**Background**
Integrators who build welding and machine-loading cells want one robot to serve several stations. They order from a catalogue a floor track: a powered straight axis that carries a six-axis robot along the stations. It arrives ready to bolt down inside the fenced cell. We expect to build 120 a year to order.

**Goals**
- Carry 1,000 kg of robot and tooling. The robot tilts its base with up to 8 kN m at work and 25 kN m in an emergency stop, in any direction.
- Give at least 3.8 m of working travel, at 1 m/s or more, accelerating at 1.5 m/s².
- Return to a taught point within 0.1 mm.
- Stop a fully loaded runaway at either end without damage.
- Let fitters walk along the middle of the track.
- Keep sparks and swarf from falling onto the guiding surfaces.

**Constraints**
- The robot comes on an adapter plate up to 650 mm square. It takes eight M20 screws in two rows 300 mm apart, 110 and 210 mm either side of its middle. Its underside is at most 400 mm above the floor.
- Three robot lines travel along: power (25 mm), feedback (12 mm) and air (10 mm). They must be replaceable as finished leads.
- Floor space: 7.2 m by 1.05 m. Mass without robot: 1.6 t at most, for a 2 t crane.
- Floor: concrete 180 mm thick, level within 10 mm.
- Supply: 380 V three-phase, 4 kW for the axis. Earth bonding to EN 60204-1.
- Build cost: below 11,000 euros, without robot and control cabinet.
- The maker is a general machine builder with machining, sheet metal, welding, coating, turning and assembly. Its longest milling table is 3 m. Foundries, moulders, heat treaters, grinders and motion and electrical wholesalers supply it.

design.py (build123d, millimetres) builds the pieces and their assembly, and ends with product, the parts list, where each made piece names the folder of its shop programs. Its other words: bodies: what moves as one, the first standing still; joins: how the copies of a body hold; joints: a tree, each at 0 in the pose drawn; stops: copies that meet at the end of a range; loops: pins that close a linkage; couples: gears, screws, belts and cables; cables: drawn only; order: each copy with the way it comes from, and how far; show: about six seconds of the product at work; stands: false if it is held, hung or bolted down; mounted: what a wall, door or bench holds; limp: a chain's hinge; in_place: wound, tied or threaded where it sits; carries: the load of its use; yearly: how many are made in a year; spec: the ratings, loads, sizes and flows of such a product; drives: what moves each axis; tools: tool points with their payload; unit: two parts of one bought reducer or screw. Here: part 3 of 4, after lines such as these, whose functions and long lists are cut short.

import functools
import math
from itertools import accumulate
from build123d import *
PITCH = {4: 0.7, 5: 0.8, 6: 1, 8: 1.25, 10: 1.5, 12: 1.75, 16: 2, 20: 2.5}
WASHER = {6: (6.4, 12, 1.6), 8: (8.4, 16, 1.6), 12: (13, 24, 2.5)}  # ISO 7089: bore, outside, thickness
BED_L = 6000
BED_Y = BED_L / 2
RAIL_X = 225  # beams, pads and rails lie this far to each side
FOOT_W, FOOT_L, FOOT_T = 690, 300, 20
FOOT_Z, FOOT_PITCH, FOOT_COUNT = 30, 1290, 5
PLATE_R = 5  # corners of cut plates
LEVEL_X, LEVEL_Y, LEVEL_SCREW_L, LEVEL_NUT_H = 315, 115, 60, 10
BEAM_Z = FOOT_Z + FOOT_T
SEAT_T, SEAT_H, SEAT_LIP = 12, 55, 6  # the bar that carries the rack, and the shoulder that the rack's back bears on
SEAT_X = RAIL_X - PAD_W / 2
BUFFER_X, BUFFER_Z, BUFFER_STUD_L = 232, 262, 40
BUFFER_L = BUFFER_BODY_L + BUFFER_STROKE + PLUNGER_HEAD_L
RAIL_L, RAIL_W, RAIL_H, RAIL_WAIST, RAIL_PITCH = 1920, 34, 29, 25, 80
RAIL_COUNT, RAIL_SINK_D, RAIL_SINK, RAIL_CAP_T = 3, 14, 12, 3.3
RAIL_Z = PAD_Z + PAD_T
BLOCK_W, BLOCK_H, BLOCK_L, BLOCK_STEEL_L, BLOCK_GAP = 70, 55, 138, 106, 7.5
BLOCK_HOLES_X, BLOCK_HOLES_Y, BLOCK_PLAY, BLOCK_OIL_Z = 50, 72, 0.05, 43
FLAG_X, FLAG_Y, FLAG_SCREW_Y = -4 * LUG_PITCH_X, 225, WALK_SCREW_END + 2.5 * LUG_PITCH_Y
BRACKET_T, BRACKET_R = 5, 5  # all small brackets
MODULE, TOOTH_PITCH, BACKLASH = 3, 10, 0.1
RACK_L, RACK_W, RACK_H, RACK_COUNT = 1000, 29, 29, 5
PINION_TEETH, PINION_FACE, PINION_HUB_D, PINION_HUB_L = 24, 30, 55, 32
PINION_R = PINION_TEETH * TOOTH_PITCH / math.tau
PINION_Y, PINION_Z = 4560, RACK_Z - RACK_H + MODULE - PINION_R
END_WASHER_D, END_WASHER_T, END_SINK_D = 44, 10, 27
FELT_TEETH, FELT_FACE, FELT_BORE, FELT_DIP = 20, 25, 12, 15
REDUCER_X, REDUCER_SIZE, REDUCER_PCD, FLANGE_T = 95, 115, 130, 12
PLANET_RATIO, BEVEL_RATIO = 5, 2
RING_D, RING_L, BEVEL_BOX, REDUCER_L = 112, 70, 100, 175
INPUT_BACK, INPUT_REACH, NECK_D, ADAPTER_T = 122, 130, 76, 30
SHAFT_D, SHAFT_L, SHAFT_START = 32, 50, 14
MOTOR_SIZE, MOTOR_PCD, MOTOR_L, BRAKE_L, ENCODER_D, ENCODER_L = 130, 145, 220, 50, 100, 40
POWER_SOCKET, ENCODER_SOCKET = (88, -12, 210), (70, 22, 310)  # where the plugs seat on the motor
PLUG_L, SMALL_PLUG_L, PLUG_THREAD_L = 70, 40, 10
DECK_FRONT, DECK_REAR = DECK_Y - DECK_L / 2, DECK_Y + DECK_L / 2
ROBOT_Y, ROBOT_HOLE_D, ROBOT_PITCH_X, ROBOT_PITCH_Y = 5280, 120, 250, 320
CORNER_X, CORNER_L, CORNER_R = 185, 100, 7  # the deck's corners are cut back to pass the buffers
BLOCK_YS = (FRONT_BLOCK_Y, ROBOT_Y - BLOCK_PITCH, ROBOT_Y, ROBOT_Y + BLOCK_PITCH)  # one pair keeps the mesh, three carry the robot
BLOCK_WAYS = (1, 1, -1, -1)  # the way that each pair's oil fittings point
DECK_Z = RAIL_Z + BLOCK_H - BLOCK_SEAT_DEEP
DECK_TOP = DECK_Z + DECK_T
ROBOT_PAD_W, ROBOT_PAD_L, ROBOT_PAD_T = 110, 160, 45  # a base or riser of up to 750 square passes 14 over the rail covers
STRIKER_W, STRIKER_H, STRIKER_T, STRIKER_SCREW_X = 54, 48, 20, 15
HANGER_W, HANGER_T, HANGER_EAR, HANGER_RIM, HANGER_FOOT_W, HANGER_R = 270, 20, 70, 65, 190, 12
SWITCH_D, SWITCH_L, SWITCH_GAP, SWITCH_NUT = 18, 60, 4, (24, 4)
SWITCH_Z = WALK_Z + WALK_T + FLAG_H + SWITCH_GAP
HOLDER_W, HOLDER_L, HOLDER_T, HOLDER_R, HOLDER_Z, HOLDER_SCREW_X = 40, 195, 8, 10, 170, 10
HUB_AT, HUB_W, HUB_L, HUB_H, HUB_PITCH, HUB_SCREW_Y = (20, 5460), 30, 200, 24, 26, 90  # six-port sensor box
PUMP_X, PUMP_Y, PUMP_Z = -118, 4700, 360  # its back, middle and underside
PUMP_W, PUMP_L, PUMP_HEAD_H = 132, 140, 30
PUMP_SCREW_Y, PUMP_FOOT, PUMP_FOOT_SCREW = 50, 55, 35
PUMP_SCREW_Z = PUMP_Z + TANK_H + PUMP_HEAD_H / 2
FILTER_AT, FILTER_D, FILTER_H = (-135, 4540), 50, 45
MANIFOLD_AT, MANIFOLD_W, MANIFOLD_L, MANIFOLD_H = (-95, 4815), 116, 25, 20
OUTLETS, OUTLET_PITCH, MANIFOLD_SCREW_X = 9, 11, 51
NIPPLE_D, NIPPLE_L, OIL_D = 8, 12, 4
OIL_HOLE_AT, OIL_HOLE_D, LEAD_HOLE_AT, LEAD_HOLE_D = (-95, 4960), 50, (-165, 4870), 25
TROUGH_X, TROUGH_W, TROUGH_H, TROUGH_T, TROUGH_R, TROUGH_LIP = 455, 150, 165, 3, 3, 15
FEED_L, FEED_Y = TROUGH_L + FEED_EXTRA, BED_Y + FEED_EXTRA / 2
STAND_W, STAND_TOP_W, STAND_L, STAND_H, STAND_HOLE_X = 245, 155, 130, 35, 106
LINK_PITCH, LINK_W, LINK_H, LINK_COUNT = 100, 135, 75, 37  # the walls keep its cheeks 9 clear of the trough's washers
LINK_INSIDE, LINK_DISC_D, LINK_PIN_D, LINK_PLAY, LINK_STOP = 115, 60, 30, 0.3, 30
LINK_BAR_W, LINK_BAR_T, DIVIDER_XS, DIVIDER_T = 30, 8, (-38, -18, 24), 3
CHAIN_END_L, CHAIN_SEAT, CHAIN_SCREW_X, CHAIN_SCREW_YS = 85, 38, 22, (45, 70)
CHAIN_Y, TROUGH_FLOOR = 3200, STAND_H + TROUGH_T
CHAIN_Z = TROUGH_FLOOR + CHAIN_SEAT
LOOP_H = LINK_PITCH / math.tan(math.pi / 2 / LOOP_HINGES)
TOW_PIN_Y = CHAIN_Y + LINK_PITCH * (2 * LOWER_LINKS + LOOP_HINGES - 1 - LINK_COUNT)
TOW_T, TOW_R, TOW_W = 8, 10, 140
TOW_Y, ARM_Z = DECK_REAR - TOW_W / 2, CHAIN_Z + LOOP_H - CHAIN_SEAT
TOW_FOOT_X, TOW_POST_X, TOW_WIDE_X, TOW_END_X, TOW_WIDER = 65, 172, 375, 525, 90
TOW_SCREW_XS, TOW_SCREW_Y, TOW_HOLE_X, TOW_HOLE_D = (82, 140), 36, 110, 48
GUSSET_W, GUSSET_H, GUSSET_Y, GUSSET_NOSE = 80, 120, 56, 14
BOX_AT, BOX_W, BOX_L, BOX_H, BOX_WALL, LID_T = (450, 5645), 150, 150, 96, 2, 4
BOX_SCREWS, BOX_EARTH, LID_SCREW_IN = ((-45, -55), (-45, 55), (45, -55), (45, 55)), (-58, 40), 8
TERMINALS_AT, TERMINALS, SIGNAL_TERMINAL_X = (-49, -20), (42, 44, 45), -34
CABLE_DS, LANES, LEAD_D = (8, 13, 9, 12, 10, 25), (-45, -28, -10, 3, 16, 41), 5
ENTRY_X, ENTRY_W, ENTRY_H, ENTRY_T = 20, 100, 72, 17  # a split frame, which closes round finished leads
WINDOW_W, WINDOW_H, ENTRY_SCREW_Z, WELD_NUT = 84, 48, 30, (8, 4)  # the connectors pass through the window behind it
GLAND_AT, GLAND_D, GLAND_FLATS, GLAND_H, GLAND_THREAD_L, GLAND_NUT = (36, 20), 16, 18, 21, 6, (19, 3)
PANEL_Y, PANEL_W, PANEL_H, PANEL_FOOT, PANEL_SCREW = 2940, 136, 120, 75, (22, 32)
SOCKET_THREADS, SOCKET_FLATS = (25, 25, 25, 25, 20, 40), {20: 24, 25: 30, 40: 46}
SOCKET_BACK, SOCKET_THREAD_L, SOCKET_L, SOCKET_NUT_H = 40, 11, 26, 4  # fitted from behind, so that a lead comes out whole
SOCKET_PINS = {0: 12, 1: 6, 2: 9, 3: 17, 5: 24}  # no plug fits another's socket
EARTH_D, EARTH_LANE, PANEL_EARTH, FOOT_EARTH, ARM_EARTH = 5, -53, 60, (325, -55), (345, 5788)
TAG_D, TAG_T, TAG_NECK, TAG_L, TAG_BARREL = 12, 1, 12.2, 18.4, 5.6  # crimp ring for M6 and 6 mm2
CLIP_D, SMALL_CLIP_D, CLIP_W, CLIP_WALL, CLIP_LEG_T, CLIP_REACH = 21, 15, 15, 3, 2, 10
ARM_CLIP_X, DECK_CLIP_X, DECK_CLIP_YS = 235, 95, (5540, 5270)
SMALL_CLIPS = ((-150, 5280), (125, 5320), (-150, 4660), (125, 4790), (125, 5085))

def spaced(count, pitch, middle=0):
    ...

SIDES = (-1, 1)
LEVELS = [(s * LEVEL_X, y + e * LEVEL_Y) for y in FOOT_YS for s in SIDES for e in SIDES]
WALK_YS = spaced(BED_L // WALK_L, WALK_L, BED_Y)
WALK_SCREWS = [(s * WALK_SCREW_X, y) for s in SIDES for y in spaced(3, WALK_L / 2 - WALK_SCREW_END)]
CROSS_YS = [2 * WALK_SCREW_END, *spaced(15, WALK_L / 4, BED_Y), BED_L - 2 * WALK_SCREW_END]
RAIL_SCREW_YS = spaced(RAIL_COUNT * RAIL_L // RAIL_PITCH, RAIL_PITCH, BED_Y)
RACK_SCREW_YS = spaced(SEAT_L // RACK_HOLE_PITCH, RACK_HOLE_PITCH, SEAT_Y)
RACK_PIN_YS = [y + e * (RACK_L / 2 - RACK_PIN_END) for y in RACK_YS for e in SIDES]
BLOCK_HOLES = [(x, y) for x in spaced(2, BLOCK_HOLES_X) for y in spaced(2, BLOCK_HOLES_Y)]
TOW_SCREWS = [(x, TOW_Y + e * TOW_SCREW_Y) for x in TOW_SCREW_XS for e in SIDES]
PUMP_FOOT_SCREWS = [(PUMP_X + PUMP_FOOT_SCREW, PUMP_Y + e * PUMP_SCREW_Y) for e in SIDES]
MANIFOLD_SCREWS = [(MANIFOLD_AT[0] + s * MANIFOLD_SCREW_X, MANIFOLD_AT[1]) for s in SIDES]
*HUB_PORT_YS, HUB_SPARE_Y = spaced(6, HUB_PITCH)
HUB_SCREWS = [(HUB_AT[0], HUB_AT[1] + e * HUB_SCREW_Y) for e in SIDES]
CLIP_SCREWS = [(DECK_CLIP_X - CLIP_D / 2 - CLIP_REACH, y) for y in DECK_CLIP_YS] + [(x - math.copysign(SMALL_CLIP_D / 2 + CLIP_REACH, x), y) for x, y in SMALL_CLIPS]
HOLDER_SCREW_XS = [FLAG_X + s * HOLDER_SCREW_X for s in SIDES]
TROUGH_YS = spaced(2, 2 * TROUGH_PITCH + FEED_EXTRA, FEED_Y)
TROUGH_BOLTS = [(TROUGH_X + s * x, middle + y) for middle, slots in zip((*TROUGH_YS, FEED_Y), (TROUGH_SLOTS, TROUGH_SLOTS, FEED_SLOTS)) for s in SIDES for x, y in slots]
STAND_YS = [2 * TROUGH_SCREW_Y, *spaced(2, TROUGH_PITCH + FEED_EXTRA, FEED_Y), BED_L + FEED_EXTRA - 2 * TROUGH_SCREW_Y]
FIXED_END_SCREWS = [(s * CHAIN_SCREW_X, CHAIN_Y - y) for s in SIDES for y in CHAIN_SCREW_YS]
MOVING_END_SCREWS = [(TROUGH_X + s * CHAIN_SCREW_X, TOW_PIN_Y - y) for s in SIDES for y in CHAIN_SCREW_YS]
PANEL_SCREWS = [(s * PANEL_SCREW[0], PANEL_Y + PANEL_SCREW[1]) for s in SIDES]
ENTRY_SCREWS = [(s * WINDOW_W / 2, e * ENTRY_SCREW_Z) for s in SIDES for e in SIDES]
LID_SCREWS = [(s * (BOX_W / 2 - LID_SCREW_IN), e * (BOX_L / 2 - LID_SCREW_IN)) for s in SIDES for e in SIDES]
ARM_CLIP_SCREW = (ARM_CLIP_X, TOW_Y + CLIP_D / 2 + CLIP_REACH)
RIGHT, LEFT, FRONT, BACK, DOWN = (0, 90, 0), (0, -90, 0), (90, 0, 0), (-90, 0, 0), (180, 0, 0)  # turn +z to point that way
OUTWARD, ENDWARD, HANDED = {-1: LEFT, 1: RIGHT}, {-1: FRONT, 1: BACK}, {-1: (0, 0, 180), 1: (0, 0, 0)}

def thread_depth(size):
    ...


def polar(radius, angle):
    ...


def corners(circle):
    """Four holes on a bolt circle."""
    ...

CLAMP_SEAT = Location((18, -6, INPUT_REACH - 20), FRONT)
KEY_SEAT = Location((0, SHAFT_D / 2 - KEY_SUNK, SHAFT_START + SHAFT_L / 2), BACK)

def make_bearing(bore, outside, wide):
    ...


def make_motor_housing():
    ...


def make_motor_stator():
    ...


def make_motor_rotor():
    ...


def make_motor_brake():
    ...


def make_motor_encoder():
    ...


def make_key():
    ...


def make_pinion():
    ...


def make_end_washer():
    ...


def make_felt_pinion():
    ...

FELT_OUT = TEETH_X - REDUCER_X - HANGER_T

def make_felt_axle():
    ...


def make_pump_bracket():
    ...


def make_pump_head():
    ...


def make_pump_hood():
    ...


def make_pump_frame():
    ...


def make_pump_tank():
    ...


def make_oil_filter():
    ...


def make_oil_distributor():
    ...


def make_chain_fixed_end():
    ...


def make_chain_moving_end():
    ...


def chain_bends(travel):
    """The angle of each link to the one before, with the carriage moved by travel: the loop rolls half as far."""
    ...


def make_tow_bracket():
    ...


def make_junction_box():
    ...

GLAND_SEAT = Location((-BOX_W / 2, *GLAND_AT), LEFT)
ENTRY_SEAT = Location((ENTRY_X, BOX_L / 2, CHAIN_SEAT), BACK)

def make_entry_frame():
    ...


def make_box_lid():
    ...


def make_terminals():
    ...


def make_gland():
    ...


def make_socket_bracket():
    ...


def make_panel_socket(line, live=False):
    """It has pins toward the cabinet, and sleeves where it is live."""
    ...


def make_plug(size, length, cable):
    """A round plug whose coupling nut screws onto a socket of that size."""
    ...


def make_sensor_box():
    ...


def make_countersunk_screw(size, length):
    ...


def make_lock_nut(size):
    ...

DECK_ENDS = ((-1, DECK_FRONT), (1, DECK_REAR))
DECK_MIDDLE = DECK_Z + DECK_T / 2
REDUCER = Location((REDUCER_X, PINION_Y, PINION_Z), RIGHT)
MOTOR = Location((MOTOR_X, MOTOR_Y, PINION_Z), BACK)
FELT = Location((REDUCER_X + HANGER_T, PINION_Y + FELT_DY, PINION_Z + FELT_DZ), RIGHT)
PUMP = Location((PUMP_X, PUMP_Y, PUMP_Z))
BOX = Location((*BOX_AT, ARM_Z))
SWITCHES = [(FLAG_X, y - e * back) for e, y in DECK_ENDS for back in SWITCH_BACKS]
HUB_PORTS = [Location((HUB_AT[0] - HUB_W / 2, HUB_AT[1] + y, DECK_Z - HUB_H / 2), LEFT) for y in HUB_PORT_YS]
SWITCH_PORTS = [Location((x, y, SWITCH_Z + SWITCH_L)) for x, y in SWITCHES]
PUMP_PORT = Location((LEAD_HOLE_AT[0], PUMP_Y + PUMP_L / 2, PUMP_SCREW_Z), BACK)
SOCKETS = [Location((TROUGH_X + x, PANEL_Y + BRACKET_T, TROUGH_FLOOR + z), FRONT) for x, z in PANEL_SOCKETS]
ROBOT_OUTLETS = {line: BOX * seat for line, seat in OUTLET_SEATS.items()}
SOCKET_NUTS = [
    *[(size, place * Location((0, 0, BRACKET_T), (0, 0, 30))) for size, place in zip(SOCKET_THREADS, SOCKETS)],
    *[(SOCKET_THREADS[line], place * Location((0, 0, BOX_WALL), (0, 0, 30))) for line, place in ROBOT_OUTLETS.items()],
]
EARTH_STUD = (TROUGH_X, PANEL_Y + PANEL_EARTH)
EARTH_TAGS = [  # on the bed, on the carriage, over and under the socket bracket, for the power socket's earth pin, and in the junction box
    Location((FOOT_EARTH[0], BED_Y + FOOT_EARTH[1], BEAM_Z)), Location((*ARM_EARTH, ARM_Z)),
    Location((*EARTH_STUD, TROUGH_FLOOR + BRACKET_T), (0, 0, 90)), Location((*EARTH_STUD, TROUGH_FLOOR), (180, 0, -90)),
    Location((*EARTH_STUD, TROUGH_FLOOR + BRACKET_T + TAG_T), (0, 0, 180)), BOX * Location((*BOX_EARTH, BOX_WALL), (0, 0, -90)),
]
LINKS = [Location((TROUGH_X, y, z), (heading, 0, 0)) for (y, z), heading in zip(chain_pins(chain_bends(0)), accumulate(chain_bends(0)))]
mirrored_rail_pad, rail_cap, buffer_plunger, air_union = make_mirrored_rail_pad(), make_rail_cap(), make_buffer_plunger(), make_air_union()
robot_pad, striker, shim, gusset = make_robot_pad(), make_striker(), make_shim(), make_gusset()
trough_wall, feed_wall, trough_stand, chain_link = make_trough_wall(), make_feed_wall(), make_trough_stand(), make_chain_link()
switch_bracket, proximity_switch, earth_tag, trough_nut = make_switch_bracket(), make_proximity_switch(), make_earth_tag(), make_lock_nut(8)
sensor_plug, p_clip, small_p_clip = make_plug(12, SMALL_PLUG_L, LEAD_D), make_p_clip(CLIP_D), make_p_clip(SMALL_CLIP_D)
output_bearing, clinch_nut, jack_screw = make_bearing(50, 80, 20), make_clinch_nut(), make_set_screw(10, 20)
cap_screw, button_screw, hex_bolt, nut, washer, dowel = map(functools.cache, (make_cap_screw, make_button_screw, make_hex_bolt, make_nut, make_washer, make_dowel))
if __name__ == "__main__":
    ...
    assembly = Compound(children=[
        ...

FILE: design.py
        *[REDUCER * Location((x, y, -FLANGE_T), DOWN) * cap_screw(8, 30) for x, y in corners(REDUCER_PCD)],  # Reducer screw
        MOTOR * make_motor_housing(),  # Motor housing-1
        MOTOR * make_motor_stator(),  # Motor stator-1
        MOTOR * make_motor_rotor(),  # Motor rotor-1
        MOTOR * Pos(0, 0, 4) * make_bearing(30, 62, 16),  # Motor front bearing-1
        MOTOR * Pos(0, 0, 203) * make_bearing(25, 52, 15),  # Motor rear bearing-1
        MOTOR * make_motor_brake(),  # Motor brake-1
        MOTOR * make_motor_encoder(),  # Motor encoder-1
        *[MOTOR * Pos(x, y, FLANGE_T) * cap_screw(8, 25) for x, y in corners(MOTOR_PCD)],  # Motor screw
        MOTOR * Pos(POWER_SOCKET) * make_plug(23, PLUG_L, CABLE_DS[1]),  # Power plug-1
        MOTOR * Pos(ENCODER_SOCKET) * make_plug(23, PLUG_L, CABLE_DS[0]),  # Encoder plug-1
        REDUCER * KEY_SEAT * make_key(),  # Key-1
        REDUCER * Pos(0, 0, SHAFT_START) * make_pinion(),  # Pinion-1
        REDUCER * Pos(0, 0, SHAFT_START + SHAFT_L + 1) * make_end_washer(),  # End washer-1
        REDUCER * Pos(0, 0, SHAFT_START + SHAFT_L + 1 + END_WASHER_T - (END_SINK_D - 2.24 * 12) / 2) * make_countersunk_screw(12, 30),  # Pinion screw-1
        FELT * make_felt_axle(),  # Felt axle-1
        FELT * Pos(0, 0, FELT_OUT) * make_felt_pinion(),  # Felt pinion-1
        Location((PUMP_X, PUMP_Y, DECK_TOP)) * make_pump_bracket(),  # Pump bracket-1
        *[Location((x, y, DECK_TOP + BRACKET_T)) * cap_screw(6, 16) for x, y in PUMP_FOOT_SCREWS],  # Pump foot screw
        PUMP * make_pump_head(),  # Pump head-1
        PUMP * make_pump_hood(),  # Pump hood-1
        PUMP * make_pump_frame(),  # Pump frame-1
        PUMP * make_pump_tank(),  # Pump tank-1
        *[Location((PUMP_X + BRACKET_T, PUMP_Y + e * PUMP_SCREW_Y, PUMP_SCREW_Z), RIGHT) * cap_screw(6, 16) for e in SIDES],  # Pump screw
        Location((*FILTER_AT, DECK_TOP)) * make_oil_filter(),  # Oil filter-1
        Location((*MANIFOLD_AT, DECK_TOP)) * make_oil_distributor(),  # Oil distributor-1
        *[Location((x, y, DECK_TOP + MANIFOLD_H)) * cap_screw(6, 30) for x, y in MANIFOLD_SCREWS],  # Distributor screw
        *[Location((FLAG_X, y + e * HOLDER_T, HOLDER_Z), (0, 0, -90 * e)) * switch_bracket for e, y in DECK_ENDS],  # Switch bracket
        *[Location((x, y + e * HOLDER_T, DECK_MIDDLE), ENDWARD[e]) * cap_screw(6, 16) for e, y in DECK_ENDS for x in HOLDER_SCREW_XS],  # Switch screw
        *[Location((x, y, SWITCH_Z)) * proximity_switch for x, y in SWITCHES],  # Proximity switch
        *[Location((x, y, z)) * nut(SWITCH_D, *SWITCH_NUT) for z in (HOLDER_Z - SWITCH_NUT[1], HOLDER_Z + HOLDER_T) for x, y in SWITCHES],  # Switch nut
        Location((*HUB_AT, DECK_Z)) * make_sensor_box(),  # Sensor box-1
        *[Location((x, y, DECK_Z - HUB_H), DOWN) * cap_screw(6, 35) for x, y in HUB_SCREWS],  # Sensor box screw
        *[port * sensor_plug for port in (*HUB_PORTS, *SWITCH_PORTS, PUMP_PORT)],  # Sensor plug
        *[Location((DECK_CLIP_X, y, DECK_Z), (0, 180, 0)) * p_clip for y in DECK_CLIP_YS],  # Cable clip
        Location((ARM_CLIP_X, TOW_Y, ARM_Z), (0, 0, 90)) * p_clip,  # Cable clip-3
        *[Location((x, y, DECK_Z), DOWN if x < 0 else (0, 180, 0)) * small_p_clip for x, y in SMALL_CLIPS],  # Lead clip
        *[Location((x, y, DECK_Z - CLIP_LEG_T), DOWN) * button_screw(10) for x, y in CLIP_SCREWS],  # Clip screw
        Location((*ARM_CLIP_SCREW, ARM_Z + CLIP_LEG_T)) * button_screw(10),  # Clip screw-8
        Location((TOW_POST_X, TOW_Y, DECK_TOP)) * make_tow_bracket(),  # Tow bracket-1
        *[Location((TOW_POST_X, TOW_Y + e * GUSSET_Y + TOW_T / 2, DECK_TOP + TOW_T), FRONT) * gusset for e in SIDES],  # Gusset
        *[Location((x, y, DECK_TOP + TOW_T)) * cap_screw(8, 25) for x, y in TOW_SCREWS],  # Tow screw
        BOX * make_junction_box(),  # Junction box-1
        BOX * Pos(*TERMINALS_AT, BOX_WALL) * make_terminals(),  # Terminals-1
        BOX * Pos(0, 0, BOX_H) * make_box_lid(),  # Box lid-1
        *[BOX * Pos(x, y, BOX_WALL) * washer(6) for x, y in BOX_SCREWS],  # Box washer
        *[BOX * Pos(x, y, BOX_WALL + WASHER[6][2]) * button_screw(12) for x, y in BOX_SCREWS],  # Box screw
        *[BOX * Pos(x, y, BOX_H + LID_T) * cap_screw(4, 12) for x, y in LID_SCREWS],  # Lid screw
        BOX * GLAND_SEAT * make_gland(),  # Signal gland-1
        BOX * GLAND_SEAT * Location((0, 0, -BOX_WALL), DOWN) * nut(GLAND_D, *GLAND_NUT),  # Signal gland nut-1
        BOX * ENTRY_SEAT * make_entry_frame(),  # Entry frame-1
        *[BOX * ENTRY_SEAT * Pos(x, y, ENTRY_T) * cap_screw(4, 25) for x, y in ENTRY_SCREWS],  # Entry screw
        ROBOT_OUTLETS[3] * make_panel_socket(3, live=True),  # Robot feedback outlet-1
        ROBOT_OUTLETS[5] * make_panel_socket(5, live=True),  # Robot power outlet-1
        *[Location((TROUGH_X, y, 0)) * trough_stand for y in STAND_YS],  # Trough stand
        *[Location((TROUGH_X, y, STAND_H), HANDED[s]) * trough_wall for y in TROUGH_YS for s in SIDES],  # Trough wall
        *[Location((TROUGH_X, FEED_Y, STAND_H), HANDED[s]) * feed_wall for s in SIDES],  # Feed wall
        *[Location((x, y, TROUGH_FLOOR)) * washer(8) for x, y in TROUGH_BOLTS],  # Trough washer
        *[Location((x, y, TROUGH_FLOOR + WASHER[8][2])) * hex_bolt(8, 20) for x, y in TROUGH_BOLTS],  # Trough bolt
        *[Location((x, y, STAND_H - BRACKET_T), DOWN) * trough_nut for x, y in TROUGH_BOLTS],  # Trough nut

        *[Location((TROUGH_X + x, y, STAND_H), DOWN) * clinch_nut for x, y in sorted(FIXED_END_SCREWS + PANEL_SCREWS)],  # Clinch nut
        Location((TROUGH_X, PANEL_Y, TROUGH_FLOOR), (0, 0, 90)) * make_socket_bracket(),  # Socket bracket-1
        *[Location((TROUGH_X + x, y, TROUGH_FLOOR + BRACKET_T)) * cap_screw(6, 16) for x, y in PANEL_SCREWS],  # Socket bracket screw
        *[place * earth_tag for place in EARTH_TAGS],  # Earth tag
        *[place * Pos(0, 0, TAG_T) * button_screw(10) for place in (*EARTH_TAGS[:2], EARTH_TAGS[5])],  # Earth screw
        EARTH_TAGS[4] * Pos(0, 0, TAG_T) * cap_screw(6, 20),  # Earth stud-1
        EARTH_TAGS[3] * Pos(0, 0, TAG_T) * make_lock_nut(6),  # Earth nut-1
        SOCKETS[0] * make_panel_socket(0),  # Encoder socket-1
        SOCKETS[1] * make_panel_socket(1),  # Power socket-1
        SOCKETS[2] * make_panel_socket(2),  # Signal socket-1
        SOCKETS[3] * make_panel_socket(3),  # Robot feedback socket-1
        SOCKETS[5] * make_panel_socket(5),  # Robot power socket-1
        *[place * air_union for place in (SOCKETS[4], ROBOT_OUTLETS[4])],  # Air union
        *[place * nut(size, SOCKET_FLATS[size], SOCKET_NUT_H) for size, place in SOCKET_NUTS if size == 20],  # Union nut
        *[place * nut(size, SOCKET_FLATS[size], SOCKET_NUT_H) for size, place in SOCKET_NUTS if size == 25],  # Socket nut
        *[place * nut(size, SOCKET_FLATS[size], SOCKET_NUT_H) for size, place in SOCKET_NUTS if size == 40],  # Large socket nut
        Location((TROUGH_X, CHAIN_Y, CHAIN_Z)) * make_chain_fixed_end(),  # Chain fixed end-1
        Location((TROUGH_X, TOW_PIN_Y, CHAIN_Z + LOOP_H), DOWN) * make_chain_moving_end(),  # Chain moving end-1
        *[Location((TROUGH_X + x, y, TROUGH_FLOOR + LINK_BAR_T)) * cap_screw(6, 16) for x, y in FIXED_END_SCREWS],  # Fixed end screw
        *[Location((x, y, ARM_Z + LINK_BAR_T)) * cap_screw(6, 16) for x, y in MOVING_END_SCREWS],  # Moving end screw
        *[place * chain_link for place in LINKS],  # Chain link
    ])


PAINT, BLACK, ZINC, EARTH_WIRE = "#4b4e57 paint", "blackened steel", "zinc steel", "#6f9a2a plastic"
PX, NX, PY, NY, PZ, NZ = [1, 0, 0], [-1, 0, 0], [0, 1, 0], [0, -1, 0], [0, 0, 1], [0, 0, -1]
END_GAP = BUFFER_L + STRIKER_T - CORNER_L  # from the deck to the end plate, as the buffers are met
TRAVEL = (END_GAP - DECK_FRONT, BED_L - END_GAP - DECK_REAR)
PAYLOAD, MOTOR_RPM, MOTOR_TORQUE, REDUCER_TORQUE, EFFICIENCY, ACCELERATION = 1000, 3000, 12.7, 230, 0.94, 1500
RATIO = PLANET_RATIO * BEVEL_RATIO
MOTOR_PEAK = REDUCER_TORQUE / RATIO / EFFICIENCY  # the servo drive's current limit keeps the motor within the reducer's rating
SPEED = MOTOR_RPM / 60 / RATIO * PINION_TEETH * TOOTH_PITCH
THRUST = RATIO * EFFICIENCY * 1000 / PINION_R  # N at the rack for each N m of the motor


def copies(name, last, first=1):
    return [f"{name}-{k}" for k in range(first, last + 1)]


def made(name, finish=PAINT, material="mild steel S235", **more):
    return {name: {"folder": name.lower().replace(" ", "_"), "material": material, "finish": finish, **more}}


def bought(name, material, finish, grams, *threads):
    return {"bought": name, "material": material, "finish": finish, "grams": grams, "threads": list(threads)}


def standard(name, finish, *pieces):
    return {piece: {"bought": name, "finish": finish} for piece in pieces}


def thread(male, size, start, way, length, pitch=None):
    return {"male": male, "d": size, "pitch": pitch or PITCH[size], "from": list(start), "to": [p + w * length for p, w in zip(start, way)]}


def put(names, way, travel):
    return {"put": [names] if isinstance(names, str) else names, "from": way, "travel": travel}


def group(name, first, *steps):
    return {"group": name, "steps": [{"put": first}, *steps]}


def leaving(place, length, way=1):
    """The point that far along a fitting's axis, and the way out of it (-1: into it)."""
    point = (place * Pos(0, 0, length)).position
    return list(point), list(((place * Pos(0, 0, length + way)).position - point))


def run(d, finish, *points):
    return {"d": d, "finish": finish, "through": [[*(() if len(p) == 3 else ("carriage",)), *p] for p in points]}


def through_links(across):
    return [(f"link {n}", *leaving(place * Location((across, 0, 0), BACK), LINK_PITCH / 2)) for n, place in enumerate(LINKS, 1)]


MOUTH_Y, MOUTH_Z = TOW_PIN_Y - CHAIN_END_L, CHAIN_Z + LOOP_H  # where the lines leave the chain


def chain_way(k):
    """Line k from its socket in the trough, through every link."""
    return [
        ("bed", *leaving(SOCKETS[k], 10 - SOCKET_BACK, -1)),
        ("bed", *leaving(SOCKETS[k], -5 - SOCKET_BACK, -1)),
        ("bed", [TROUGH_X + LANES[k], CHAIN_Y - CHAIN_END_L, CHAIN_Z], PY),
        *through_links(LANES[k]),
        ([TROUGH_X + LANES[k], MOUTH_Y, MOUTH_Z], NY),
    ]


def entry_way(k):
    """Line k on through the entry frame, into the junction box."""
    return [*chain_way(k), ([TROUGH_X + LANES[k], BOX_AT[1] + BOX_L / 2 - BOX_WALL, MOUTH_Z], NY)]


def robot_way(k):
    return [*entry_way(k), *[leaving(ROBOT_OUTLETS[k], deep - SOCKET_BACK) for deep in (-5, 10)]]


def past_box(k):
    """Cable k turns from the chain's mouth onto the arm."""
    x = TOW_WIDE_X - PLATE_R
    return [x, MOUTH_Y - (TROUGH_X + LANES[k] - x), MOUTH_Z], NX


def terminal(x, z, way):
    return [BOX_AT[0] + x, BOX_AT[1] + TERMINALS_AT[1] + TERMINALS[1] / 2, ARM_Z + z], way


BUNDLE = ((5.7, 4.2), (0, -4.6), (-2.5, 6.1))  # the three cables touch, and press into a clip's cushion; the clip on the arm is their strain relief at the chain's moving end


def arm_way(k):
    """Cable k along the tow bracket, down between its gussets and through the deck."""
    u, v = BUNDLE[k]
    z, knee, bend = ARM_Z + CLIP_WALL + CLIP_D / 2, TOW_POST_X + TOW_T + TOW_R, 48
    return [
        ([ARM_CLIP_X + CLIP_W, TOW_Y + u, z + v], NX),
        *[([knee + a, TOW_Y + u, z - bend + b], [-b, 0, a]) for a, b in (polar(bend + v, math.radians(turn)) for turn in (90, 115, 140, 165))],
        ([TOW_HOLE_X - v, TOW_Y + u, DECK_TOP - 10], NZ),
        ([TOW_HOLE_X - v, TOW_Y - 60, DECK_TOP - 70 - u], NY),
    ]


def motor_way(k, socket):
    u, v = BUNDLE[k]
    clips = [([DECK_CLIP_X - v, y + e * CLIP_W, DECK_Z - CLIP_WALL - CLIP_D / 2 - u], NY) for y in DECK_CLIP_YS for e in (1, -1)]
    return [*clips, leaving(MOTOR * Pos(socket), PLUG_L + 10, -1), leaving(MOTOR * Pos(socket), PLUG_L - 8, -1)]


LINE_Z = DECK_Z - CLIP_WALL - SMALL_CLIP_D / 2  # leads and oil lines run under the deck at this height


def clipped(clip, dx, dz, way):
    x, y = SMALL_CLIPS[clip]
    return [([x + dx, y + e * way[1] * CLIP_W, LINE_Z + dz], way) for e in SIDES]


def wire_end(tag, way=1):
    return leaving(EARTH_TAGS[tag] * Location((0, 0, TAG_BARREL / 2), RIGHT), TAG_L, way)


def lead(port, end, *points):
    """An M12 lead from a port of the sensor box."""
    start = [leaving(HUB_PORTS[port], SMALL_PLUG_L + out) for out in (-5, 5)]
    return run(LEAD_D, "black rubber", *start, *points, *[leaving(end, SMALL_PLUG_L + out, -1) for out in (2, -5)])


def oil_line(outlet, end, *points):
    """From an outlet of the distributor, down through the deck, to a nipple."""
    start = Location((spaced(OUTLETS, OUTLET_PITCH, MANIFOLD_AT[0])[outlet], MANIFOLD_AT[1] + MANIFOLD_L / 2, DECK_TOP + MANIFOLD_H / 2), BACK)
    x, y = spaced(OUTLETS, OIL_D + 0.5, OIL_HOLE_AT[0])[outlet], OIL_HOLE_AT[1]
    down = [([x, y - 25, DECK_TOP + 22], PY), ([x, y, DECK_TOP - 3], NZ), ([x, y, DECK_Z + 2], NZ)]
    return run(OIL_D, "#e6e0c8 plastic", leaving(start, NIPPLE_L), *down, *points, leaving(end, NIPPLE_L, -1))


def block_nipple(side, pair):
    return Location((side * RAIL_X, BLOCK_YS[pair] + BLOCK_WAYS[pair] * BLOCK_L / 2, RAIL_Z + BLOCK_OIL_Z), ENDWARD[BLOCK_WAYS[pair]])


def fanned(dx, way):
    """Where an oil line has turned along the deck, under its hole."""
    return [OIL_HOLE_AT[0] + dx, OIL_HOLE_AT[1] + 24 * way[1], LINE_Z - 10], way


def across_deck(y):
    """An oil line crosses under the deck to the right."""
    return [([x, y, LINE_Z], PX) for x in (-30, 100)]


def toward_rail(side, y):
    """An oil line passes between the deck and the rack's seat, or at that height on the left."""
    return [side * (SEAT_X - SEAT_T), y, RAIL_Z + BLOCK_OIL_Z + 2], [side, 0, 0]


def end_stop(k, way):
    """An end plate with its two buffers."""
    inward, pair = [-w for w in way], (2 * k, 2 * k - 1)
    return group(f"end {k}", [f"End plate-{k}"], *[put([f"Buffer-{n}", f"Buffer stud-{n}", f"Buffer plunger-{n}"], inward, 50) for n in pair],
                 put(copies("Buffer washer", *pair), way, 50), put(copies("Buffer nut", *pair), way, 50))


def stroke(start, end, step=12):
    """The carriage speeds up, runs and brakes, and the chain rolls after it."""
    way = 1 if end > start else -1
    for travel in range(start + way * step, end + way, way * step):
        from_rest = min(abs(travel - start) - step / 2, abs(end - travel) + step / 2)
        chain = {f"chain {n}": round(now - drawn, 5) for n, (now, drawn) in enumerate(zip(chain_bends(travel), chain_bends(0)), 1)}
        yield {"move": {"track": travel, **chain}, "seconds": round(step / min(SPEED, math.sqrt(2 * ACCELERATION * from_rest)), 4), "steady": True}


GUIDE = "profile rail 35, 1920 long, and long carriage, 60.2 kN dynamic, 91.6 kN static"
RACK_SET = "helical rack and pinion set, module 3, 24 teeth, hardened and ground"
GEARBOX = f"right-angle planetary reducer, 115 frame, 10:1, {REDUCER_TORQUE} N m, 5 arcmin"  # its planets and teeth are not drawn
SERVO = "AC servo motor, 130 frame, 380 V 4 kW, 3000 rpm, 12.7 N m, with 24 V brake and absolute encoder"
OILER = "electric oil lubricator 2 l, 24 V 20 W, with level switch"
FELT_SET = "felt lubricating pinion, module 3, 20 teeth, on its axle"
BUFFER = "hydraulic safety buffer 45 x 180, 50 stroke, 1.3 kJ, M12 stud"  # its piston, oil and return spring are not drawn
CHAIN = "cable chain 51 x 115 inside, pitch 100, radius 190, with snap-open bars"
ENCLOSURE = "steel junction box 150 x 150 x 100, IP65, with 9 terminals"  # the lid's foamed-in gasket is not drawn
REDUCER_FIXED = ["Reducer housing-1", *copies("Output bearing", 2), "Sun bearing-1", "Input bearing-1"]
MOTOR_FIXED = ["Motor housing-1", "Motor stator-1", "Motor front bearing-1", "Motor rear bearing-1", "Motor brake-1", "Motor encoder-1"]
PUMP_PARTS = ["Pump head-1", "Pump hood-1", "Pump frame-1", "Pump tank-1"]
ON_CARRIAGE = {
    "Deck": 1, "Robot pad": 4, "Runner block": 8, "Block screw": 32, "Striker": 4, "Striker screw": 8, "Thrust block": 1, "Thrust screw": 2,
    "Shim": 4, "Drive plate": 1, "Drive screw": 4, "Jack screw": 4, "Hanger": 1, "Hanger screw": 4, "Hanger pin": 2, "Reducer screw": 4,
    "Motor screw": 4, "Power plug": 1, "Encoder plug": 1, "Felt axle": 1, "Pump bracket": 1, "Pump foot screw": 2, "Pump screw": 2,
    "Oil filter": 1, "Oil distributor": 1, "Distributor screw": 2, "Switch bracket": 2, "Switch screw": 4, "Proximity switch": 4, "Switch nut": 8,
    "Sensor box": 1, "Sensor box screw": 2, "Sensor plug": 10, "Cable clip": 3, "Lead clip": 5, "Clip screw": 8, "Tow bracket": 1, "Gusset": 2,
    "Tow screw": 4, "Junction box": 1, "Terminals": 1, "Box lid": 1, "Box screw": 4, "Lid screw": 4, "Signal gland": 1, "Signal gland nut": 1,
    "Entry frame": 1, "Entry screw": 4, "Robot feedback outlet": 1, "Robot power outlet": 1, "Chain moving end": 1, "Moving end screw": 4, "Box washer": 4, "Drive pin": 2,
    "Pinion guard": 1, "Guard screw": 2, "Hatch": 1, "Hatch screw": 2, "Oil line bush": 1, "Lead bush": 1, "Cable bush": 1,
}
SHARED_ON_CARRIAGE = ["Earth tag-2", "Earth tag-6", "Earth screw-2", "Earth screw-3", "Air union-2", "Union nut-2", "Socket nut-5", "Large socket nut-2"]
CONNECTORS = {  # line, and what is bought
    "Encoder socket": (0, "M23", "pins", "160 V 7 A"), "Power socket": (1, "M23", "pins", "630 V 28 A"), "Signal socket": (2, "M23", "pins", "160 V 7 A"),
    "Robot feedback socket": (3, "M23", "pins", "160 V 7 A"), "Robot feedback outlet": (3, "M23", "sleeves", "160 V 7 A"),
    "Robot power socket": (5, "M40", "pins", "630 V 25 A"), "Robot power outlet": (5, "M40", "sleeves", "630 V 25 A"),
}
UNMESH = PINION_FACE + 2  # the pinion leaves the rack along its teeth
PAST_SEAT = [[0, 0, 100], [-SEAT_LIP - 2, 0, 0], [0, 0, 200]]  # a walkway panel steps round the shoulder of the rack's seat

product = {
    "name": "Robot seventh-axis floor track",
    "yearly": 120,
    "pieces": {
        **made("Foot plate", material="structural steel S355", threads=[thread(False, 20, (s * LEVEL_X, e * LEVEL_Y, 0), PZ, FOOT_T) for s in SIDES for e in SIDES]),
        **made("Side beam"), **made("Cross member"), **made("Beam cap"), **made("Rack seat"), **made("Far rack seat"), **made("End plate", material="structural steel S355"),
        **made("Rail pad", "#b3a23c paint"), **made("Mirrored rail pad", "#b3a23c paint"),
        **made("Floor pad", BLACK, "steel C45"), **made("End washer", BLACK, "steel C45"),
        **made("Walkway", material="steel DC01"), **made("Rail cover", material="steel DC01"),
        **made("Trough wall", material="steel DC01"), **made("Feed wall", material="steel DC01"),
        **made("Cover bracket"), **made("Switch flag"), **made("Trough stand"), **made("Socket bracket"),
        **made("Deck"), **made("Robot pad", "ground steel"), **made("Drive plate", "#c4a94e paint"),
        **made("Hanger", BLACK), **made("Striker", BLACK), **made("Thrust block", ZINC), **made("Shim", "stainless steel", "stainless steel 304"),
        **made("Pump bracket"), **made("Switch bracket"), **made("Tow bracket"), **made("Gusset"),
        **made("Hatch", material="steel DC01"), **made("Pinion guard", material="steel DC01"),
        "Rail": bought(GUIDE, "bearing steel", "ground steel", 12070),
        "Rail cap": bought("closing cap C8 for size 35 profile rail", "acetal (POM)", "black plastic", 0.6),
        "Runner block": bought(GUIDE, "bearing steel", "ground steel", 1920, *[thread(False, 8, (x, y, BLOCK_H), NZ, 12) for x, y in BLOCK_HOLES]),
        "Rack": bought(RACK_SET, "steel C45", "ground steel", 5600),
        "Pinion": bought(RACK_SET, "case-hardening steel 16MnCr5", "ground steel", 1200),
        "Key": bought("parallel key DIN6885 A 10 x 8 x 40, steel C45", "steel C45", "steel", 24),
        "Reducer housing": bought(GEARBOX, "steel", "#26272b paint", 9500, *[thread(False, 8, (x, INPUT_REACH, z - INPUT_BACK), NY, thread_depth(8)) for x, z in corners(MOTOR_PCD)]),
        "Reducer output": bought(GEARBOX, "steel", "ground steel", 2200, thread(False, 12, (0, 0, SHAFT_START + SHAFT_L), NZ, thread_depth(12))),
        "Reducer sun": bought(GEARBOX, "steel", "ground steel", 480),
        "Reducer input": bought(GEARBOX, "steel", "ground steel", 850, thread(False, 6, *leaving(CLAMP_SEAT, -6, -1), 12)),
        "Output bearing": bought(GEARBOX, "bearing steel", "ground steel", 370),
        "Sun bearing": bought(GEARBOX, "bearing steel", "ground steel", 80),
        "Input bearing": bought(GEARBOX, "bearing steel", "ground steel", 115),
        "Motor housing": bought(SERVO, "aluminium", "black paint", 3200, thread(True, 23, POWER_SOCKET, PZ, PLUG_THREAD_L, 1)),
        "Motor stator": bought(SERVO, "steel", "copper", 7600),
        "Motor rotor": bought(SERVO, "steel", "ground steel", 5600),
        "Motor front bearing": bought(SERVO, "bearing steel", "ground steel", 200),
        "Motor rear bearing": bought(SERVO, "bearing steel", "ground steel", 130),
        "Motor brake": bought(SERVO, "steel", "black paint", 2400),
        "Motor encoder": bought(SERVO, "aluminium", "dark grey paint", 550, thread(True, 23, ENCODER_SOCKET, PZ, PLUG_THREAD_L, 1)),
        "Power plug": bought("M23 power plug, 6 pins, keyed, 630 V 28 A", "zinc", "nickel", 130, thread(False, 23, (0, 0, 0), PZ, PLUG_THREAD_L + 1, 1)),
        "Encoder plug": bought("M23 signal plug, 12 pins, keyed", "zinc", "nickel", 110, thread(False, 23, (0, 0, 0), PZ, PLUG_THREAD_L + 1, 1)),
        "Felt axle": bought(FELT_SET, "steel", ZINC, 85, thread(True, 10, (0, 0, 0), NZ, HANGER_T)),
        "Felt pinion": bought(FELT_SET, "felt", "#d9d2bd felt", 30),
        "Pump head": bought(OILER, "aluminium", "light grey paint", 1800, *[thread(False, 6, (0, e * PUMP_SCREW_Y, PUMP_SCREW_Z - PUMP_Z), NX, thread_depth(6)) for e in SIDES],
                            thread(True, 12, (LEAD_HOLE_AT[0] - PUMP_X, PUMP_L / 2, PUMP_SCREW_Z - PUMP_Z), PY, PLUG_THREAD_L, 1)),
        "Pump hood": bought(OILER, "ABS", "#cfcbd6 plastic", 140),
        "Pump frame": bought(OILER, "PA6", "black plastic", 160),
        "Pump tank": bought(OILER, "PA6", "#e3d51e plastic", 320),
        "Oil filter": bought("oil line filter 25 micron, M10 stud", "aluminium", "black paint", 160, thread(True, 10, (0, 0, 0), NZ, 12)),
        "Oil distributor": bought("nine-way metering oil distributor, 4 mm lines", "aluminium", "aluminium", 180),
        "Buffer": bought(BUFFER, "steel", BLACK, 1000),
        "Buffer plunger": bought(BUFFER, "steel", "chrome", 150),
        "Buffer stud": bought(BUFFER, "steel", ZINC, 160, thread(True, 12, (0, 0, 0), NZ, BUFFER_STUD_L)),
        "Chain link": bought(CHAIN, "PA6-GF30", "black plastic", 280),
        "Chain fixed end": bought(CHAIN, "PA6-GF30", "black plastic", 280),
        "Chain moving end": bought(CHAIN, "PA6-GF30", "black plastic", 280),
        "Junction box": bought(ENCLOSURE, "steel", "black paint", 1200, *[thread(False, 4, (x, y, BOX_H), NZ, 10) for x, y in LID_SCREWS],
                               *[thread(False, 4, *leaving(ENTRY_SEAT * Pos(x, y), 0, -1), BOX_WALL + WELD_NUT[1]) for x, y in ENTRY_SCREWS]),
        "Box lid": bought(ENCLOSURE, "steel", "black paint", 400),
        "Terminals": bought(ENCLOSURE, "PA6", "light grey plastic", 80),
        "Signal gland": bought("brass cable gland M16 x 1.5, cable 5 to 9 mm, IP68", "brass", "nickel", 22, thread(True, GLAND_D, (0, 0, 0), NZ, GLAND_THREAD_L, 1.5)),
        "Signal gland nut": bought("gland locknut M16 x 1.5", "brass", "nickel", 3, thread(False, GLAND_D, (0, 0, 0), PZ, GLAND_NUT[1], 1.5)),
        "Entry frame": bought("split cable entry frame with four slit strain-relief grommets, IP65", "PA6-GF30", "black plastic", 120),  # drawn as one piece
        **{name: bought(f"{size} rear-mounted panel connector with cable clamp, {SOCKET_PINS[k]} {contacts}, keyed, {rating}", "zinc", "nickel", 90 if size == "M23" else 260,
                        thread(True, SOCKET_THREADS[k], (0, 0, 0), PZ, SOCKET_THREAD_L, 1.5))
           for name, (k, size, contacts, rating) in CONNECTORS.items()},
        "Air union": bought("push-in bulkhead union for 10 mm hose, M20 x 1.5", "brass", "nickel", 85, thread(True, 20, (0, 0, 0), PZ, SOCKET_THREAD_L, 1.5)),
        "Earth tag": bought("bare crimp ring for an M6 stud and 6 mm2 wire", "copper, tinned", "tin", 2),
        "Cable bush": bought(f"flanged rubber sleeve grommet for a {TOW_HOLE_D} mm hole", "rubber", "black rubber", 22),
        "Oil line bush": bought(f"flanged rubber sleeve grommet for a {OIL_HOLE_D} mm hole", "rubber", "black rubber", 19),
        "Lead bush": bought(f"flanged rubber sleeve grommet for a {LEAD_HOLE_D} mm hole", "rubber", "black rubber", 9),
        **{name: bought(f"connector locknut M{size} x 1.5", "brass", "nickel", grams, thread(False, size, (0, 0, 0), PZ, SOCKET_NUT_H, 1.5))
           for name, size, grams in (("Union nut", 20, 6), ("Socket nut", 25, 9), ("Large socket nut", 40, 19))},
        "Proximity switch": bought("inductive proximity switch M18, 8 mm, 24 V PNP", "brass", "nickel", 55, thread(True, SWITCH_D, (0, 0, 0), PZ, SWITCH_L, 1), thread(True, 12, (0, 0, SWITCH_L), PZ, PLUG_THREAD_L, 1)),
        "Switch nut": bought("sensor locknut M18 x 1", "brass", "nickel", 8, thread(False, SWITCH_D, (0, 0, 0), PZ, SWITCH_NUT[1], 1)),
        "Sensor box": bought("six-port M12 sensor distribution box, 24 V 4 A", "PBT-GF30", "black plastic", 200, *[thread(True, 12, (-HUB_W / 2, y, -HUB_H / 2), NX, PLUG_THREAD_L, 1) for y in HUB_PORT_YS]),
        "Sensor plug": bought("M12 A plug, 4 pins, keyed, 4 A", "PA6", "black plastic", 14, thread(False, 12, (0, 0, 0), PZ, PLUG_THREAD_L + 1, 1)),
        "Cable clip": bought(f"cushioned loop clamp for a {CLIP_D} mm bundle, M6", ZINC, ZINC, 16),
        "Lead clip": bought("cushioned loop clamp for a 15 mm bundle, M6", ZINC, ZINC, 12),
        **standard("ISO4762 M4x12", ZINC, "Lid screw"),
        **standard("ISO4762 M4x25", ZINC, "Entry screw"),
        **standard("ISO4762 M6x16", BLACK, "Clamping screw", "Pump foot screw", "Pump screw", "Switch screw", "Socket bracket screw", "Fixed end screw", "Moving end screw"),
        **standard("ISO4762 M6x30", BLACK, "Distributor screw"),
        **standard("ISO4762 M6x35", BLACK, "Sensor box screw"),
        **standard("ISO4762 M8x25", BLACK, "Block screw", "Striker screw", "Motor screw", "Tow screw"),
        **standard("ISO4762 M8x30", BLACK, "Rail screw", "Rack screw", "Reducer screw"),
        **standard("ISO4762 M8x35", BLACK, "Thrust screw"),
        **standard("ISO4762 M10x25", BLACK, "Hanger screw"),
        **standard("ISO4762 M10x30", BLACK, "Drive screw"),
        **standard("ISO4762 M16x45", BLACK, "End screw"),
        **standard("ISO4762 M6x20", ZINC, "Earth stud"),
        **standard("ISO7380 M5x8", ZINC, "Cover screw"),
        **standard("ISO7380 M6x10", ZINC, "Skirt screw", "Clip screw", "Guard screw", "Earth screw"),
        **standard("ISO7380 M6x10", BLACK, "Walkway screw", "Hatch screw"),
        **standard("ISO7380 M6x12", ZINC, "Box screw"),
        **standard("ISO7380 M6x16", ZINC, "Bracket screw"),
        **standard("ISO10642 M6x20", ZINC, "Flag screw"),
        **standard("ISO10642 M12x30", BLACK, "Pinion screw"),
        **standard("ISO4026 M10x20", BLACK, "Jack screw"),
        **standard("ISO4017 M8x20", ZINC, "Trough bolt"),
        **standard("ISO4017 M20x60", BLACK, "Levelling screw"),
        **standard("ISO4035 M20", BLACK, "Levelling nut"),
        **standard("ISO4032 M12", ZINC, "Buffer nut"),
        **standard("ISO7089 M8", ZINC, "Trough washer"),
        **standard("ISO7089 M12", ZINC, "Buffer washer"),
        **standard("ISO7040 M6", ZINC, "Earth nut"),
        **standard("ISO7040 M8", ZINC, "Trough nut"),
        **standard("NYLON M6", "white plastic", "Box washer"),  # seals the screw holes in the box's floor
        **standard("CLINCH M6", ZINC, "Clinch nut", "Flag nut"),
        **standard("ISO2338 8x30", "steel", "Hanger pin"),
        **standard("ISO2338 8x40", "steel", "Rack pin", "Drive pin"),
    },
    "bodies": {
        "bed": ["Side beam-1"],
        "carriage": [*[copy for name, count in ON_CARRIAGE.items() for copy in copies(name, count)], *REDUCER_FIXED, *MOTOR_FIXED, *PUMP_PARTS, *SHARED_ON_CARRIAGE],
        "pinion": ["Reducer output-1", "Key-1", "Pinion-1", "End washer-1", "Pinion screw-1"],
        "sun": ["Reducer sun-1"],
        "rotor": ["Motor rotor-1", "Reducer input-1", "Clamping screw-1"],
        "felt": ["Felt pinion-1"],
        **{f"link {n}": [f"Chain link-{n}"] for n in range(1, LINK_COUNT + 1)},
    },
    "joins": [
        # MAG welds; the cross members only along their upright sides, so that the walkway lies flat.
        # The rail pads' outer seams stop 10 short of each cover bracket, so that it lies flat; these gaps also vent the beams.
        # Bed and deck are stress-relieved at 600 C and straightened before their seats are milled.
        *[[piece, beam, "weld"] for piece in copies("Foot plate", FOOT_COUNT) + copies("Cross member", len(CROSS_YS)) for beam in copies("Side beam", 2)],
        *[[piece, f"Side beam-{k % 2 + 1}", "weld"] for k, piece in enumerate(copies("Beam cap", 4) + copies("Rail pad", 2) + copies("Mirrored rail pad", 2))],
        ["Rack seat-1", "Rail pad-2", "weld"], ["Far rack seat-1", "Mirrored rail pad-2", "weld"],
        *[[pad, "Deck-1", "weld"] for pad in copies("Robot pad", 4)],
        *[[piece, "Tow bracket-1", "weld"] for piece in copies("Gusset", 2)],
        *[[cap, f"Rail-{k // (2 * RAIL_L // RAIL_PITCH) * 2 + k % 2 + 1}", "press"] for k, cap in enumerate(copies("Rail cap", 2 * len(RAIL_SCREW_YS)))],  # drawn squeezed; they are 0.2 larger when free
        *[[f"Rack pin-{n}", "Rack seat-1" if y < BED_Y else "Far rack seat-1", "press"] for n, y in enumerate(RACK_PIN_YS, 1)],
        *[[pin, "Hanger-1", "press"] for pin in copies("Hanger pin", 2)],
        *[[piece, f"Feed wall-{k // 3 + 1}", "press"] for k, piece in enumerate(copies("Clinch nut", 6))],
        *[[pin, "Deck-1", "press"] for pin in copies("Drive pin", 2)],
        *[[piece, f"Walkway-{1 if k < 2 else len(WALK_YS)}", "press"] for k, piece in enumerate(copies("Flag nut", 4))],
        *[[f"{use} bush-1", "Deck-1", "press"] for use in ("Cable", "Oil line", "Lead")],  # drawn squeezed; they are 1.5 larger when free
        ["Reducer input-1", "Motor rotor-1", "clamp"],
    ],
    "joints": [
        {"name": "track", "type": "slide", "on": "bed", "moves": "carriage", "at": [0, ROBOT_Y, RAIL_Z + RAIL_H], "axis": PY, "range": list(TRAVEL)},  # buffer to buffer
        {"name": "pinion", "type": "hinge", "on": "carriage", "moves": "pinion", "at": list(REDUCER.position), "axis": PX},
        {"name": "sun", "type": "hinge", "on": "carriage", "moves": "sun", "at": list((REDUCER * Pos(0, 0, -RING_L)).position), "axis": PX},
        {"name": "rotor", "type": "hinge", "on": "carriage", "moves": "rotor", "at": list(MOTOR.position), "axis": PY},
        {"name": "felt", "type": "hinge", "on": "carriage", "moves": "felt", "at": list((FELT * Pos(0, 0, FELT_OUT)).position), "axis": PX},
        *[{"name": f"chain {n}", "type": "hinge", "on": f"link {n - 1}" if n > 1 else "bed", "moves": f"link {n}", "at": list(place.position), "axis": PX,
           "range": [-bend, LINK_STOP + 0.5 - bend], "limp": True} for n, (place, bend) in enumerate(zip(LINKS, chain_bends(0)), 1)],
    ],
    "loops": [{"between": [f"link {LINK_COUNT}", "carriage"], "at": [TROUGH_X, TOW_PIN_Y, CHAIN_Z + LOOP_H], "axis": PX}],
    "stops": [{"joint": "track", "at": TRAVEL[0], "between": ["Striker-1", "Buffer plunger-1"]}, {"joint": "track", "at": TRAVEL[1], "between": ["Striker-3", "Buffer plunger-3"]}],
    "couples": [
        {"follows": "pinion", "drive": "track", "ratio": 360 / (PINION_TEETH * TOOTH_PITCH), "between": ["Pinion-1", f"Rack-{RACK_COUNT}"], "unit": True},  # it meshes with all five racks in turn
        {"follows": "sun", "drive": "pinion", "ratio": PLANET_RATIO, "between": ["Reducer sun-1", "Reducer output-1"], "unit": True},
        {"follows": "rotor", "drive": "sun", "ratio": -BEVEL_RATIO, "between": ["Reducer input-1", "Reducer sun-1"], "unit": True},
        {"follows": "felt", "drive": "pinion", "ratio": -PINION_TEETH / FELT_TEETH, "between": ["Felt pinion-1", "Pinion-1"]},
    ],
    "drives": [{"joint": "track", "by": ["Motor stator-1", "Motor rotor-1"], "rated": round(MOTOR_TORQUE * THRUST), "peak": round(MOTOR_PEAK * THRUST), "speed": SPEED, "brake": True}],
    "tools": [{"on": "Deck-1", "at": [0, ROBOT_Y, DECK_TOP + ROBOT_PAD_T], "payload_kg": PAYLOAD}],
    "carries": [{"on": copies("Robot pad", 4), "newtons": round(PAYLOAD * 9.81)}],
    # The track's cabinet and the robot's controller stand apart, and plug into the sockets in the trough. Every line in the chain is laid in, and comes out, as a finished lead.
    # Earth: the cabinet's earth core, the power socket's earth pin, and a wire from it to the bracket's stud; from there 6 mm2 to the bed and, through the chain, to the tow bracket.
    # A screw of its own bonds the junction box and its earth terminal to the tow bracket. The cell's second earth, 10 mm2, goes to the earth hole of any other foot plate.
    # The paint is masked under the earth tags, the sockets' flanges and the tow bracket.
    # 380 V three-phase, 9 A rated and limited to 17 A: the cabinet's isolator, 16 A breaker and servo drive, power socket, 4 x 2.5 mm2 of the power cable (with earth), power plug, motor.
    # 24 V, 1 A: the drive's brake output, 2 x 1 mm2 of the power cable, spring brake.
    # 5 V, 0.2 A: the drive's feedback port, encoder socket, encoder cable, encoder plug, absolute encoder.
    # 24 V, 2 A: cabinet supply with a 4 A fuse, signal socket, signal cable 9 x 0.75 mm2, terminals, sensor box; its five leads reach the two slow-down switches (the drive's
    # home and speed-watch inputs), the two overtravel switches (its limit inputs) and the oil pump (PLC output; its level switch, PLC input).
    # The robot's motors, brakes and earth (25 A a core), its feedback, and air at 8 bar: its controller and the shop's main, three sockets in the trough, chain, three outlets on the junction box.
    # The cell's stop buttons work the cabinet's safety relay, which cuts the drive by safe torque off and drops the brake.
    "cables": [
        run(CABLE_DS[0], "black rubber", *chain_way(0), past_box(0), *arm_way(0), *motor_way(0, ENCODER_SOCKET)),
        run(CABLE_DS[1], "black rubber", *chain_way(1), past_box(1), *arm_way(1), *motor_way(1, POWER_SOCKET)),
        run(CABLE_DS[2], "black rubber", *entry_way(2), terminal(SIGNAL_TERMINAL_X, CHAIN_SEAT, NY)),
        run(CABLE_DS[2], "black rubber", terminal(SIGNAL_TERMINAL_X, GLAND_AT[1], PY), *[leaving(BOX * GLAND_SEAT, out) for out in (-GLAND_THREAD_L, GLAND_H + 5)],
            *arm_way(2), ([HUB_AT[0], HUB_AT[1] + HUB_L / 2, DECK_Z - HUB_H / 2], NY)),
        *[run(CABLE_DS[k], "black rubber", *robot_way(k)) for k in ROBOT_OUTLETS],
        lead(0, SWITCH_PORTS[0], *clipped(0, 4.5, 0, NY), ([FLAG_X, OIL_HOLE_AT[1], LINE_Z - 14], NY), *clipped(2, 0, 3, NY), ([FLAG_X, SWITCHES[0][1] + 32, LINE_Z + 3], NY)),
        lead(1, SWITCH_PORTS[1], *clipped(0, 0, -4.5, NY), ([FLAG_X, OIL_HOLE_AT[1], LINE_Z - 20], NY), *clipped(2, 0, -3, NY), ([FLAG_X, SWITCHES[1][1] + 27, LINE_Z - 3], NY)),
        lead(2, PUMP_PORT, *clipped(0, -4.5, 0, NY), ([LEAD_HOLE_AT[0], LEAD_HOLE_AT[1] + 28, DECK_Z - 28], NY), ([*LEAD_HOLE_AT, DECK_Z], PZ), ([*LEAD_HOLE_AT, PUMP_SCREW_Z - 48], PZ)),
        lead(3, SWITCH_PORTS[2], ([FLAG_X, HUB_AT[1] + HUB_L / 2, LINE_Z + 3], PY), ([FLAG_X, SWITCHES[2][1] - 32, LINE_Z + 3], PY)),
        lead(4, SWITCH_PORTS[3], ([FLAG_X, SWITCHES[3][1] - 27, LINE_Z - 3], PY)),
        run(EARTH_D, EARTH_WIRE, ("bed", *leaving(SOCKETS[1] * Pos(-8, 0), -SOCKET_BACK, -1)), ("bed", [TROUGH_X - 62, EARTH_STUD[1] + 12, CHAIN_Z + 25], NZ),
            ("bed", [TROUGH_X - 60, EARTH_STUD[1] + 4, CHAIN_Z - 4], NZ), ("bed", *wire_end(4, -1))),
        run(EARTH_D, EARTH_WIRE, wire_end(5), terminal(BOX_EARTH[0], BOX_WALL + TAG_BARREL / 2, NY)),
        run(EARTH_D, EARTH_WIRE, ("bed", *wire_end(3)), ("bed", [TROUGH_X, EARTH_STUD[1] + 65, FOOT_Z - 10], PY), ("bed", [TROUGH_X - 45, EARTH_STUD[1] + 110, FOOT_Z - 10], NX),
            ("bed", [TROUGH_X - 85, EARTH_STUD[1] + 65, FOOT_Z - 10], NY), ("bed", [TROUGH_X - 85, BED_Y + FOOT_EARTH[1] + 27, BEAM_Z], NY), ("bed", *wire_end(0, -1))),
        run(EARTH_D, EARTH_WIRE, ("bed", *wire_end(2)), ("bed", [TROUGH_X + EARTH_LANE, CHAIN_Y - CHAIN_END_L, CHAIN_Z - 15], PY), *through_links(EARTH_LANE),
            ([TROUGH_X + EARTH_LANE, MOUTH_Y, ARM_Z + 20], [0, -1, -0.5]), wire_end(1, -1)),

        # Oil lines: pump, filter, distributor, then the eight blocks and the felt pinion
        run(OIL_D, "#e6e0c8 plastic", ([FILTER_AT[0], PUMP_Y - PUMP_L / 2 - NIPPLE_L, PUMP_SCREW_Z], NY), ([*FILTER_AT, PUMP_SCREW_Z - 70], NZ), ([*FILTER_AT, DECK_TOP + FILTER_H + NIPPLE_L], NZ)),
        run(OIL_D, "#e6e0c8 plastic", *[([FILTER_AT[0], y, DECK_TOP + MANIFOLD_H / 2], PY) for y in (FILTER_AT[1] + FILTER_D / 2 + NIPPLE_L - 1, MANIFOLD_AT[1] - MANIFOLD_L / 2 - NIPPLE_L)]),
        oil_line(0, block_nipple(-1, 0), fanned(-18, NY), toward_rail(-1, 4760)),
        oil_line(1, block_nipple(-1, 1), fanned(-15, PY), ([OIL_HOLE_AT[0] - 18, 5050, LINE_Z + 6], PY), toward_rail(-1, 5105)),
        oil_line(2, block_nipple(-1, 2), fanned(-10, PY), ([OIL_HOLE_AT[0] - 11, 5080, LINE_Z + 6], PY), toward_rail(-1, 5150)),
        oil_line(3, block_nipple(-1, 3), fanned(-4, PY), ([OIL_HOLE_AT[0] - 4, 5120, LINE_Z + 5], PY), *clipped(0, 0, 5, PY)),
        oil_line(4, FELT * Location((0, 0, -HANGER_T), DOWN), fanned(0, NY), ([OIL_HOLE_AT[0], PINION_Y - 30, LINE_Z], NY), ([OIL_HOLE_AT[0] + 45, PINION_Y - 80, LINE_Z - 20], [1, 0, -0.6])),
        oil_line(5, block_nipple(1, 3), fanned(4, PY), *across_deck(5045), *clipped(4, -4.5, 0, PY), *clipped(1, 0, 0, PY), toward_rail(1, 5430)),
        oil_line(6, block_nipple(1, 2), fanned(10, PY), *across_deck(5040), *clipped(4, 0, 0, PY), toward_rail(1, 5155)),
        oil_line(7, block_nipple(1, 1), fanned(15, PY), *across_deck(5035), *clipped(4, 4.5, 0, PY), toward_rail(1, 5130)),
        oil_line(8, block_nipple(1, 0), fanned(18, NY), *across_deck(4850), *clipped(3, 0, 0, NY), toward_rail(1, 4720)),
    ],
    "order": [
        {"put": copies("Foot plate", FOOT_COUNT)},
        put(copies("Side beam", 2), PZ, 300),
        put(copies("Beam cap", 2), NY, 100), put(copies("Beam cap", 4, 3), PY, 100),
        put(copies("Cross member", len(CROSS_YS)), PZ, 300),
        put(copies("Rail pad", 2), PZ, 150), put(copies("Mirrored rail pad", 2), PZ, 150),
        put("Rack seat-1", PZ, 150), put("Far rack seat-1", PZ, 150),
        put(copies("Levelling nut", len(LEVELS)), PZ, 250), put(copies("Levelling screw", len(LEVELS)), PZ, 250), put(copies("Floor pad", len(LEVELS)), NZ, 40),  # the bed is lowered onto its pads
        group("near panel", ["Walkway-1"], put(copies("Flag nut", 2), NZ, 20)), {"put": ["@near panel"], "path": PAST_SEAT},
        group("far panel", ["Walkway-4"], put(copies("Flag nut", 4, 3), NZ, 20)), {"put": ["@far panel"], "path": PAST_SEAT},
        {"put": copies("Walkway", 3, 2), "path": PAST_SEAT}, put(copies("Walkway screw", len(WALK_YS) * len(WALK_SCREWS)), PZ, 200),
        put(copies("Switch flag", 2), PZ, 200), put(copies("Flag screw", 4), PZ, 200),
        *[put(copies("Rail", 2 * k + 2, 2 * k + 1), PZ, 150) for k in range(RAIL_COUNT)],  # cramped against their shoulders while they are screwed down
        put(copies("Rail screw", 2 * len(RAIL_SCREW_YS)), PZ, 100), put(copies("Rail cap", 2 * len(RAIL_SCREW_YS)), PZ, 20),
        *[put(piece, NX, 100) for piece in copies("Rack", RACK_COUNT)],  # cramped up to their shoulder, with a gauge rack across each joint
        put(copies("Rack screw", len(RACK_SCREW_YS)), NX, 80), put(copies("Rack pin", len(RACK_PIN_YS)), NX, 80),
        *[put(copies("Runner block", 2 * k + 2, 2 * k + 1), PY, BED_L + BLOCK_L - y) for k, y in enumerate(BLOCK_YS)],
        group("deck", ["Deck-1"], put(copies("Robot pad", 4), PZ, 80),
              put("Sensor box-1", NZ, 60), put(copies("Sensor box screw", 2), NZ, 60), put(copies("Sensor plug", 5), NX, 40),
              put(copies("Cable clip", 2) + copies("Lead clip", len(SMALL_CLIPS)), NZ, 60), put(copies("Clip screw", len(CLIP_SCREWS)), NZ, 60),
              put(["Oil line bush-1", "Lead bush-1"], PZ, 60),
              put("Thrust block-1", PZ, 60), put(copies("Thrust screw", 2), PZ, 60)),
